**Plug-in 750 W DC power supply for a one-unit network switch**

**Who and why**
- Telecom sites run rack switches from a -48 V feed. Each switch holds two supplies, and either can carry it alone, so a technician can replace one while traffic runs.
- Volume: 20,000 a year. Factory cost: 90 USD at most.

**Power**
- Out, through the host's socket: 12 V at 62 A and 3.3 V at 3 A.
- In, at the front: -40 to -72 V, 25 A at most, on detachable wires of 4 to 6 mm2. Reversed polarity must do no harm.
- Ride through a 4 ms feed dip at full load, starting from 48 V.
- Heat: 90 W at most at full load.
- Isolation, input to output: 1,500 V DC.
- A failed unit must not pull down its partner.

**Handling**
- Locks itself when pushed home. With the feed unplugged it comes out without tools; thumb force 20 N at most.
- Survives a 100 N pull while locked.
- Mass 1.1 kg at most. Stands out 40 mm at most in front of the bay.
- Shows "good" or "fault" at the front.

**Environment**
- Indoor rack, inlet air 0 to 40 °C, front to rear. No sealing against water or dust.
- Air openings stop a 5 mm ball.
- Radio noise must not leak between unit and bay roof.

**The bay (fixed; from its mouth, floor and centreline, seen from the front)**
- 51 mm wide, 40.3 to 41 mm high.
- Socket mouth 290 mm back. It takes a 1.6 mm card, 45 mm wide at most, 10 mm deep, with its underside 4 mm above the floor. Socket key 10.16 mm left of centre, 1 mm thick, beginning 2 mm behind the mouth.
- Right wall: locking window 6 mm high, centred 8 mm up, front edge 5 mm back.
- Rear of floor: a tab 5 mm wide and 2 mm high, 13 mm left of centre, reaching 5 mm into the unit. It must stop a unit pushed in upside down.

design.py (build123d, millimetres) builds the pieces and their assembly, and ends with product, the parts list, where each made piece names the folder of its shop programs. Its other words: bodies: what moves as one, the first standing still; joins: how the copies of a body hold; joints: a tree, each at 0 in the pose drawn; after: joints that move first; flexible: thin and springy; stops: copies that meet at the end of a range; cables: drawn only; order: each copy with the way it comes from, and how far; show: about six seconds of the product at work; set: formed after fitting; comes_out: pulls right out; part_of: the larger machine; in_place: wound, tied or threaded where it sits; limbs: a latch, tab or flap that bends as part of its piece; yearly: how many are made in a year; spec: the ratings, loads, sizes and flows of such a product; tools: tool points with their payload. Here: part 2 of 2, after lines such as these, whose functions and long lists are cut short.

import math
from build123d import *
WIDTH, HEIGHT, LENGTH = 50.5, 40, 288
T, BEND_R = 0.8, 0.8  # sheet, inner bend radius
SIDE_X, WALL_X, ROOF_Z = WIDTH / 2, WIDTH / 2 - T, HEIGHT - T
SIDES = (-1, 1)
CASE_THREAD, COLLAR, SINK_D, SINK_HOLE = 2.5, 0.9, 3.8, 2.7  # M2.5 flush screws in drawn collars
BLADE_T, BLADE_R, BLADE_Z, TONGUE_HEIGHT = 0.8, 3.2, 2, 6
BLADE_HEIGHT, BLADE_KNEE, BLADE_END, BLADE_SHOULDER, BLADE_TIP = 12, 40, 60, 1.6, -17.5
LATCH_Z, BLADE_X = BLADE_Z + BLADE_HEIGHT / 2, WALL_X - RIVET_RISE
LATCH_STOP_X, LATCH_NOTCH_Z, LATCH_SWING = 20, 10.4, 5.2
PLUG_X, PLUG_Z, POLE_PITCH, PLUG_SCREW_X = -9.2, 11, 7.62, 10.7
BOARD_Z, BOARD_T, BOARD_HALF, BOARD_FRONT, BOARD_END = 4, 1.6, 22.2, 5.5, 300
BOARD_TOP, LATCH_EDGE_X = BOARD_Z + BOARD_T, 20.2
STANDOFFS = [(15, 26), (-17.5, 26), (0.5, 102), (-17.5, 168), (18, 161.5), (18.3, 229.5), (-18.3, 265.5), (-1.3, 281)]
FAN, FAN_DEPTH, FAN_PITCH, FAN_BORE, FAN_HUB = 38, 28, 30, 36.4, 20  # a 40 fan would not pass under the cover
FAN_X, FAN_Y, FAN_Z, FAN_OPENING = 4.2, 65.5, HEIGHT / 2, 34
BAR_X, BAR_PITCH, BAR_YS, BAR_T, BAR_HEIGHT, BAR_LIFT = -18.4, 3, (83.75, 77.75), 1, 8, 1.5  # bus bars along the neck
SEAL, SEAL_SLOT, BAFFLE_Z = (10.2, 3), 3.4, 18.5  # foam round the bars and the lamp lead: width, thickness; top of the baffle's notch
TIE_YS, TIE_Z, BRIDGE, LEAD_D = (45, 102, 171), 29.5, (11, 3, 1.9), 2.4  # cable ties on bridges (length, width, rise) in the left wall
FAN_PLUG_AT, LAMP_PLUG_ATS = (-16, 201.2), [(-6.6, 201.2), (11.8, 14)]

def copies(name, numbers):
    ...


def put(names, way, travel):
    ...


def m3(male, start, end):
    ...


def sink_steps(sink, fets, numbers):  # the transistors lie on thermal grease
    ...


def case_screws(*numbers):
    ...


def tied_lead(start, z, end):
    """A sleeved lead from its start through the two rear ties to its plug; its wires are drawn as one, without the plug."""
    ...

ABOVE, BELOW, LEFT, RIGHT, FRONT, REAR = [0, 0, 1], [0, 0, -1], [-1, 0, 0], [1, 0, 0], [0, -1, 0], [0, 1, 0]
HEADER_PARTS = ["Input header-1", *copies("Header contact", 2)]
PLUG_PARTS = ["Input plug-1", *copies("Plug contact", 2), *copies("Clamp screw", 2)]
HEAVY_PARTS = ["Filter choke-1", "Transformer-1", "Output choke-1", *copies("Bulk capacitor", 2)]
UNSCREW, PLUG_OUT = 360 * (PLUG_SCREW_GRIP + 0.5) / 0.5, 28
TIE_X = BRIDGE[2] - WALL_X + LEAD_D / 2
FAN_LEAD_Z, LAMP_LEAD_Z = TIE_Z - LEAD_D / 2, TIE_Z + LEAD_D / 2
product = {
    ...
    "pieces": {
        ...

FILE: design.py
        "Case screw": {"bought": "small-head countersunk screw M2.5 x 3, head 3.8, with locking patch", "material": "steel", "finish": "zinc steel", "grams": 0.15,
                       "threads": [{"male": True, "d": CASE_THREAD, "pitch": 0.45, "from": [0, 0, -T], "to": [0, 0, -3]}]},
        "Standoff": {"bought": "self-clinching standoff M3 x 4 for thin sheet, from 0.63", "material": "steel", "finish": "zinc steel", "grams": 0.25,
                     "threads": [m3(False, [0, 0, 0], [0, 0, BOARD_Z])]},
        "Spring washer": {"bought": "conical spring washer M3, 3.2 x 6 x 0.5", "material": "spring steel", "finish": "zinc steel", "grams": 0.1},
        "Rivet": {"bought": "RIVET 2x1.6"},

        "Handle screw": {"bought": "ISO7045 M3x6 with locking patch"},
        "Board screw": {"bought": "ISO7045 M3x5 with locking patch"},
        "Tab screw": {"bought": "ISO7045 M3x8"},
        "Sink screw": {"bought": "ISO7045 M2.5x8 with locking patch"},
        "Fan screw": {"bought": "ISO7045 M3x30 with locking patch"},
    },
    "bodies": {"case": ["Base-1"], "rotor": ["Fan rotor-1"], "plug": PLUG_PARTS,
               "left screw": ["Captive screw-1"], "right screw": ["Captive screw-2"]},
    "joins": [
        ["Latch grip-1", "Latch-1", "overmould"], ["Light pipe-1", "Board-1", "stake"], ["Cable strap-1", "Handle-1", "tie"],
        ["Gasket-1", "Cover-1", "glue"], ["Rating label-1", "Cover-1", "glue"], ["Input flag-1", "Handle-1", "glue"], ["Air seal-1", "Fan bracket-1", "glue"],
        *[[name, "Base-1", "tie"] for name in copies("Cable tie", len(TIE_YS))],
        *[[name, "Board-1", "glue"] for name in HEAVY_PARTS],
        *[[name, "Base-1", "press"] for name in copies("Standoff", len(STANDOFFS))],  # clinched: the sheet flows into a groove
        *[[name, "Board-1", "solder"] for name in [*copies("Header contact", 2), *HEAVY_PARTS, *copies("Bus bar", 2), *copies("Bridge MOSFET", 4), *copies("Rectifier MOSFET", 4)]],
    ],
    "joints": [
        {"name": "fan", "type": "hinge", "on": "case", "moves": "rotor", "at": [FAN_X, FAN_Y, FAN_Z], "axis": REAR},
        {"name": "plug", "type": "slide", "on": "case", "moves": "plug", "at": [PLUG_X, 0, PLUG_Z], "axis": FRONT, "range": [0, PLUG_OUT],
         "comes_out": True, "after": {"left screw": UNSCREW, "right screw": UNSCREW}},
        *[{"name": name, "type": "screw", "on": "plug", "moves": name, "at": [PLUG_X + side * PLUG_SCREW_X, 0, PLUG_Z], "axis": FRONT, "pitch": 0.5,
           "range": [0, UNSCREW], "comes_out": True} for side, name in zip(SIDES, ("left screw", "right screw"))],
    ],
    "limbs": [{"name": "latch", "of": "Latch-1", "box": [[LATCH_STOP_X, BLADE_TIP - 1, 0], [SIDE_X + 4, BLADE_KNEE, BLADE_Z + BLADE_HEIGHT + 1]],
               "at": [BLADE_X - BLADE_T / 2, BLADE_KNEE, LATCH_Z], "axis": BELOW, "range": [0, LATCH_SWING], "with": ["Latch grip-1"]}],
    "stops": [{"joint": "latch", "at": LATCH_SWING, "between": ["latch", "Front panel-1"]}],
    "cables": [  # the fan's lead, and the lamp lead that joins the board's two ends
        tied_lead([([FAN_X - FAN / 2, FAN_Y + FAN_DEPTH - 2, FAN_LEAD_Z], LEFT)], FAN_LEAD_Z, FAN_PLUG_AT),
        tied_lead([([*LAMP_PLUG_ATS[1], BOARD_TOP + 4], ABOVE), ([0, 25, LAMP_LEAD_Z], LEFT), ([TIE_X, TIE_YS[0], LAMP_LEAD_Z], REAR),
                   ([BAR_X, FAN_Y - T, ROOF_Z - SEAL_SLOT + LEAD_D / 2], REAR)], LAMP_LEAD_Z, LAMP_PLUG_ATS[0])],
    "order": [
        {"put": ["Base-1"]},
        put(copies("Standoff", len(STANDOFFS)), BELOW, 6),
        {"group": "latch", "steps": [{"put": ["Latch-1"]}, put(["Latch grip-1"], FRONT, 15)]},
        {"put": ["@latch"], "path": [[-8, 0, 0], [0, 0, 45]]},
        put(copies("Rivet", 2), RIGHT, 6),
        put(["Liner-1"], ABOVE, 45),
        {"group": "bridge", "steps": sink_steps("Heat sink-1", "Bridge MOSFET", range(1, 5))},
        {"group": "rectifier", "steps": sink_steps("Rectifier sink-1", "Rectifier MOSFET", range(5, 9))},
        {"group": "board", "steps": [{"put": ["Board-1"]}, put([*HEADER_PARTS, *HEAVY_PARTS, *copies("Bus bar", 2)], ABOVE, 10), put(["@bridge"], ABOVE, 35),
                                     put(["@rectifier"], ABOVE, 35), put(copies("Sink screw", 4), BELOW, 10), put(["Light pipe-1"], ABOVE, 10)]},
        put(["@board"], ABOVE, 45),
        put(copies("Board screw", len(STANDOFFS)), ABOVE, 40),
        {"group": "fan", "steps": [{"put": ["Fan bracket-1"]}, put(["Air seal-1"], FRONT, 12), put(["Fan frame-1", "Fan rotor-1"], REAR, 10),
                                   put(copies("Fan screw", 4), REAR, 32)]},
        put(["@fan"], ABOVE, 45), *case_screws(3, 4),
        {"put": copies("Cable tie", len(TIE_YS)), "in_place": "tied"},
        put(["Rear grille-1"], REAR, 25), *case_screws(5, 6),
        {"group": "front", "steps": [{"put": ["Front panel-1"]}, put(copies("Doubler", 2), REAR, 15), put(["Handle-1"], FRONT, 10), put(copies("Handle screw", 2), REAR, 15)]},
        {"put": ["@front"], "path": [[0, -5, 0], [0, 0, 10], [0, -30, 0]]}, *case_screws(2), put(["Case screw-17"], BELOW, 5),
        put(["Cover-1"], ABOVE, 20), *case_screws(1, 7, 8),
        put(["Gasket-1", "Rating label-1"], ABOVE, 5),
        put([*PLUG_PARTS, *copies("Captive screw", 2)], FRONT, 15),
        {"put": ["Input flag-1"], "in_place": "wound"},
        {"put": ["Cable strap-1"], "in_place": "wound"},
    ],
    "show": [
        {"light": True, "seconds": 0.5},
        {"move": {"fan": 2160}, "seconds": 1.5, "steady": True},
        {"light": False, "seconds": 0.3},
        {"move": {"left screw": UNSCREW, "right screw": UNSCREW}, "seconds": 0.8},
        {"move": {"plug": PLUG_OUT}, "seconds": 0.8},
        {"move": {"latch": LATCH_SWING}, "seconds": 0.7},
        {"move": {"latch": 0}, "seconds": 0.3},
        {"move": {"plug": 0}, "seconds": 0.7},
        {"move": {"left screw": 0, "right screw": 0}, "seconds": 0.6},
    ],
    "spec": {
        "size": [WIDTH, None, HEIGHT], "volts": 48, "watts": 750, "mates": [],  # bay and card edge follow no standard
        "swap": {"pull": FRONT, "grip": "Handle-1", "release": "latch", "tools": True, "undo": copies("Captive screw", 2)},
        "air": {"in": FRONT, "watts": 85, "rise": 15, "inlet": 40},
        "amps": dict.fromkeys(copies("Bus bar", 2), 25),
        "live": dict.fromkeys(["Header contact-2", "Plug contact-2", "Clamp screw-2", "Heat sink-1", *copies("Bus bar", 2), *copies("Bridge MOSFET", 4)], 72),
        "loads": [{"on": "Handle-1", "newtons": 100, "way": FRONT}],
    },
}
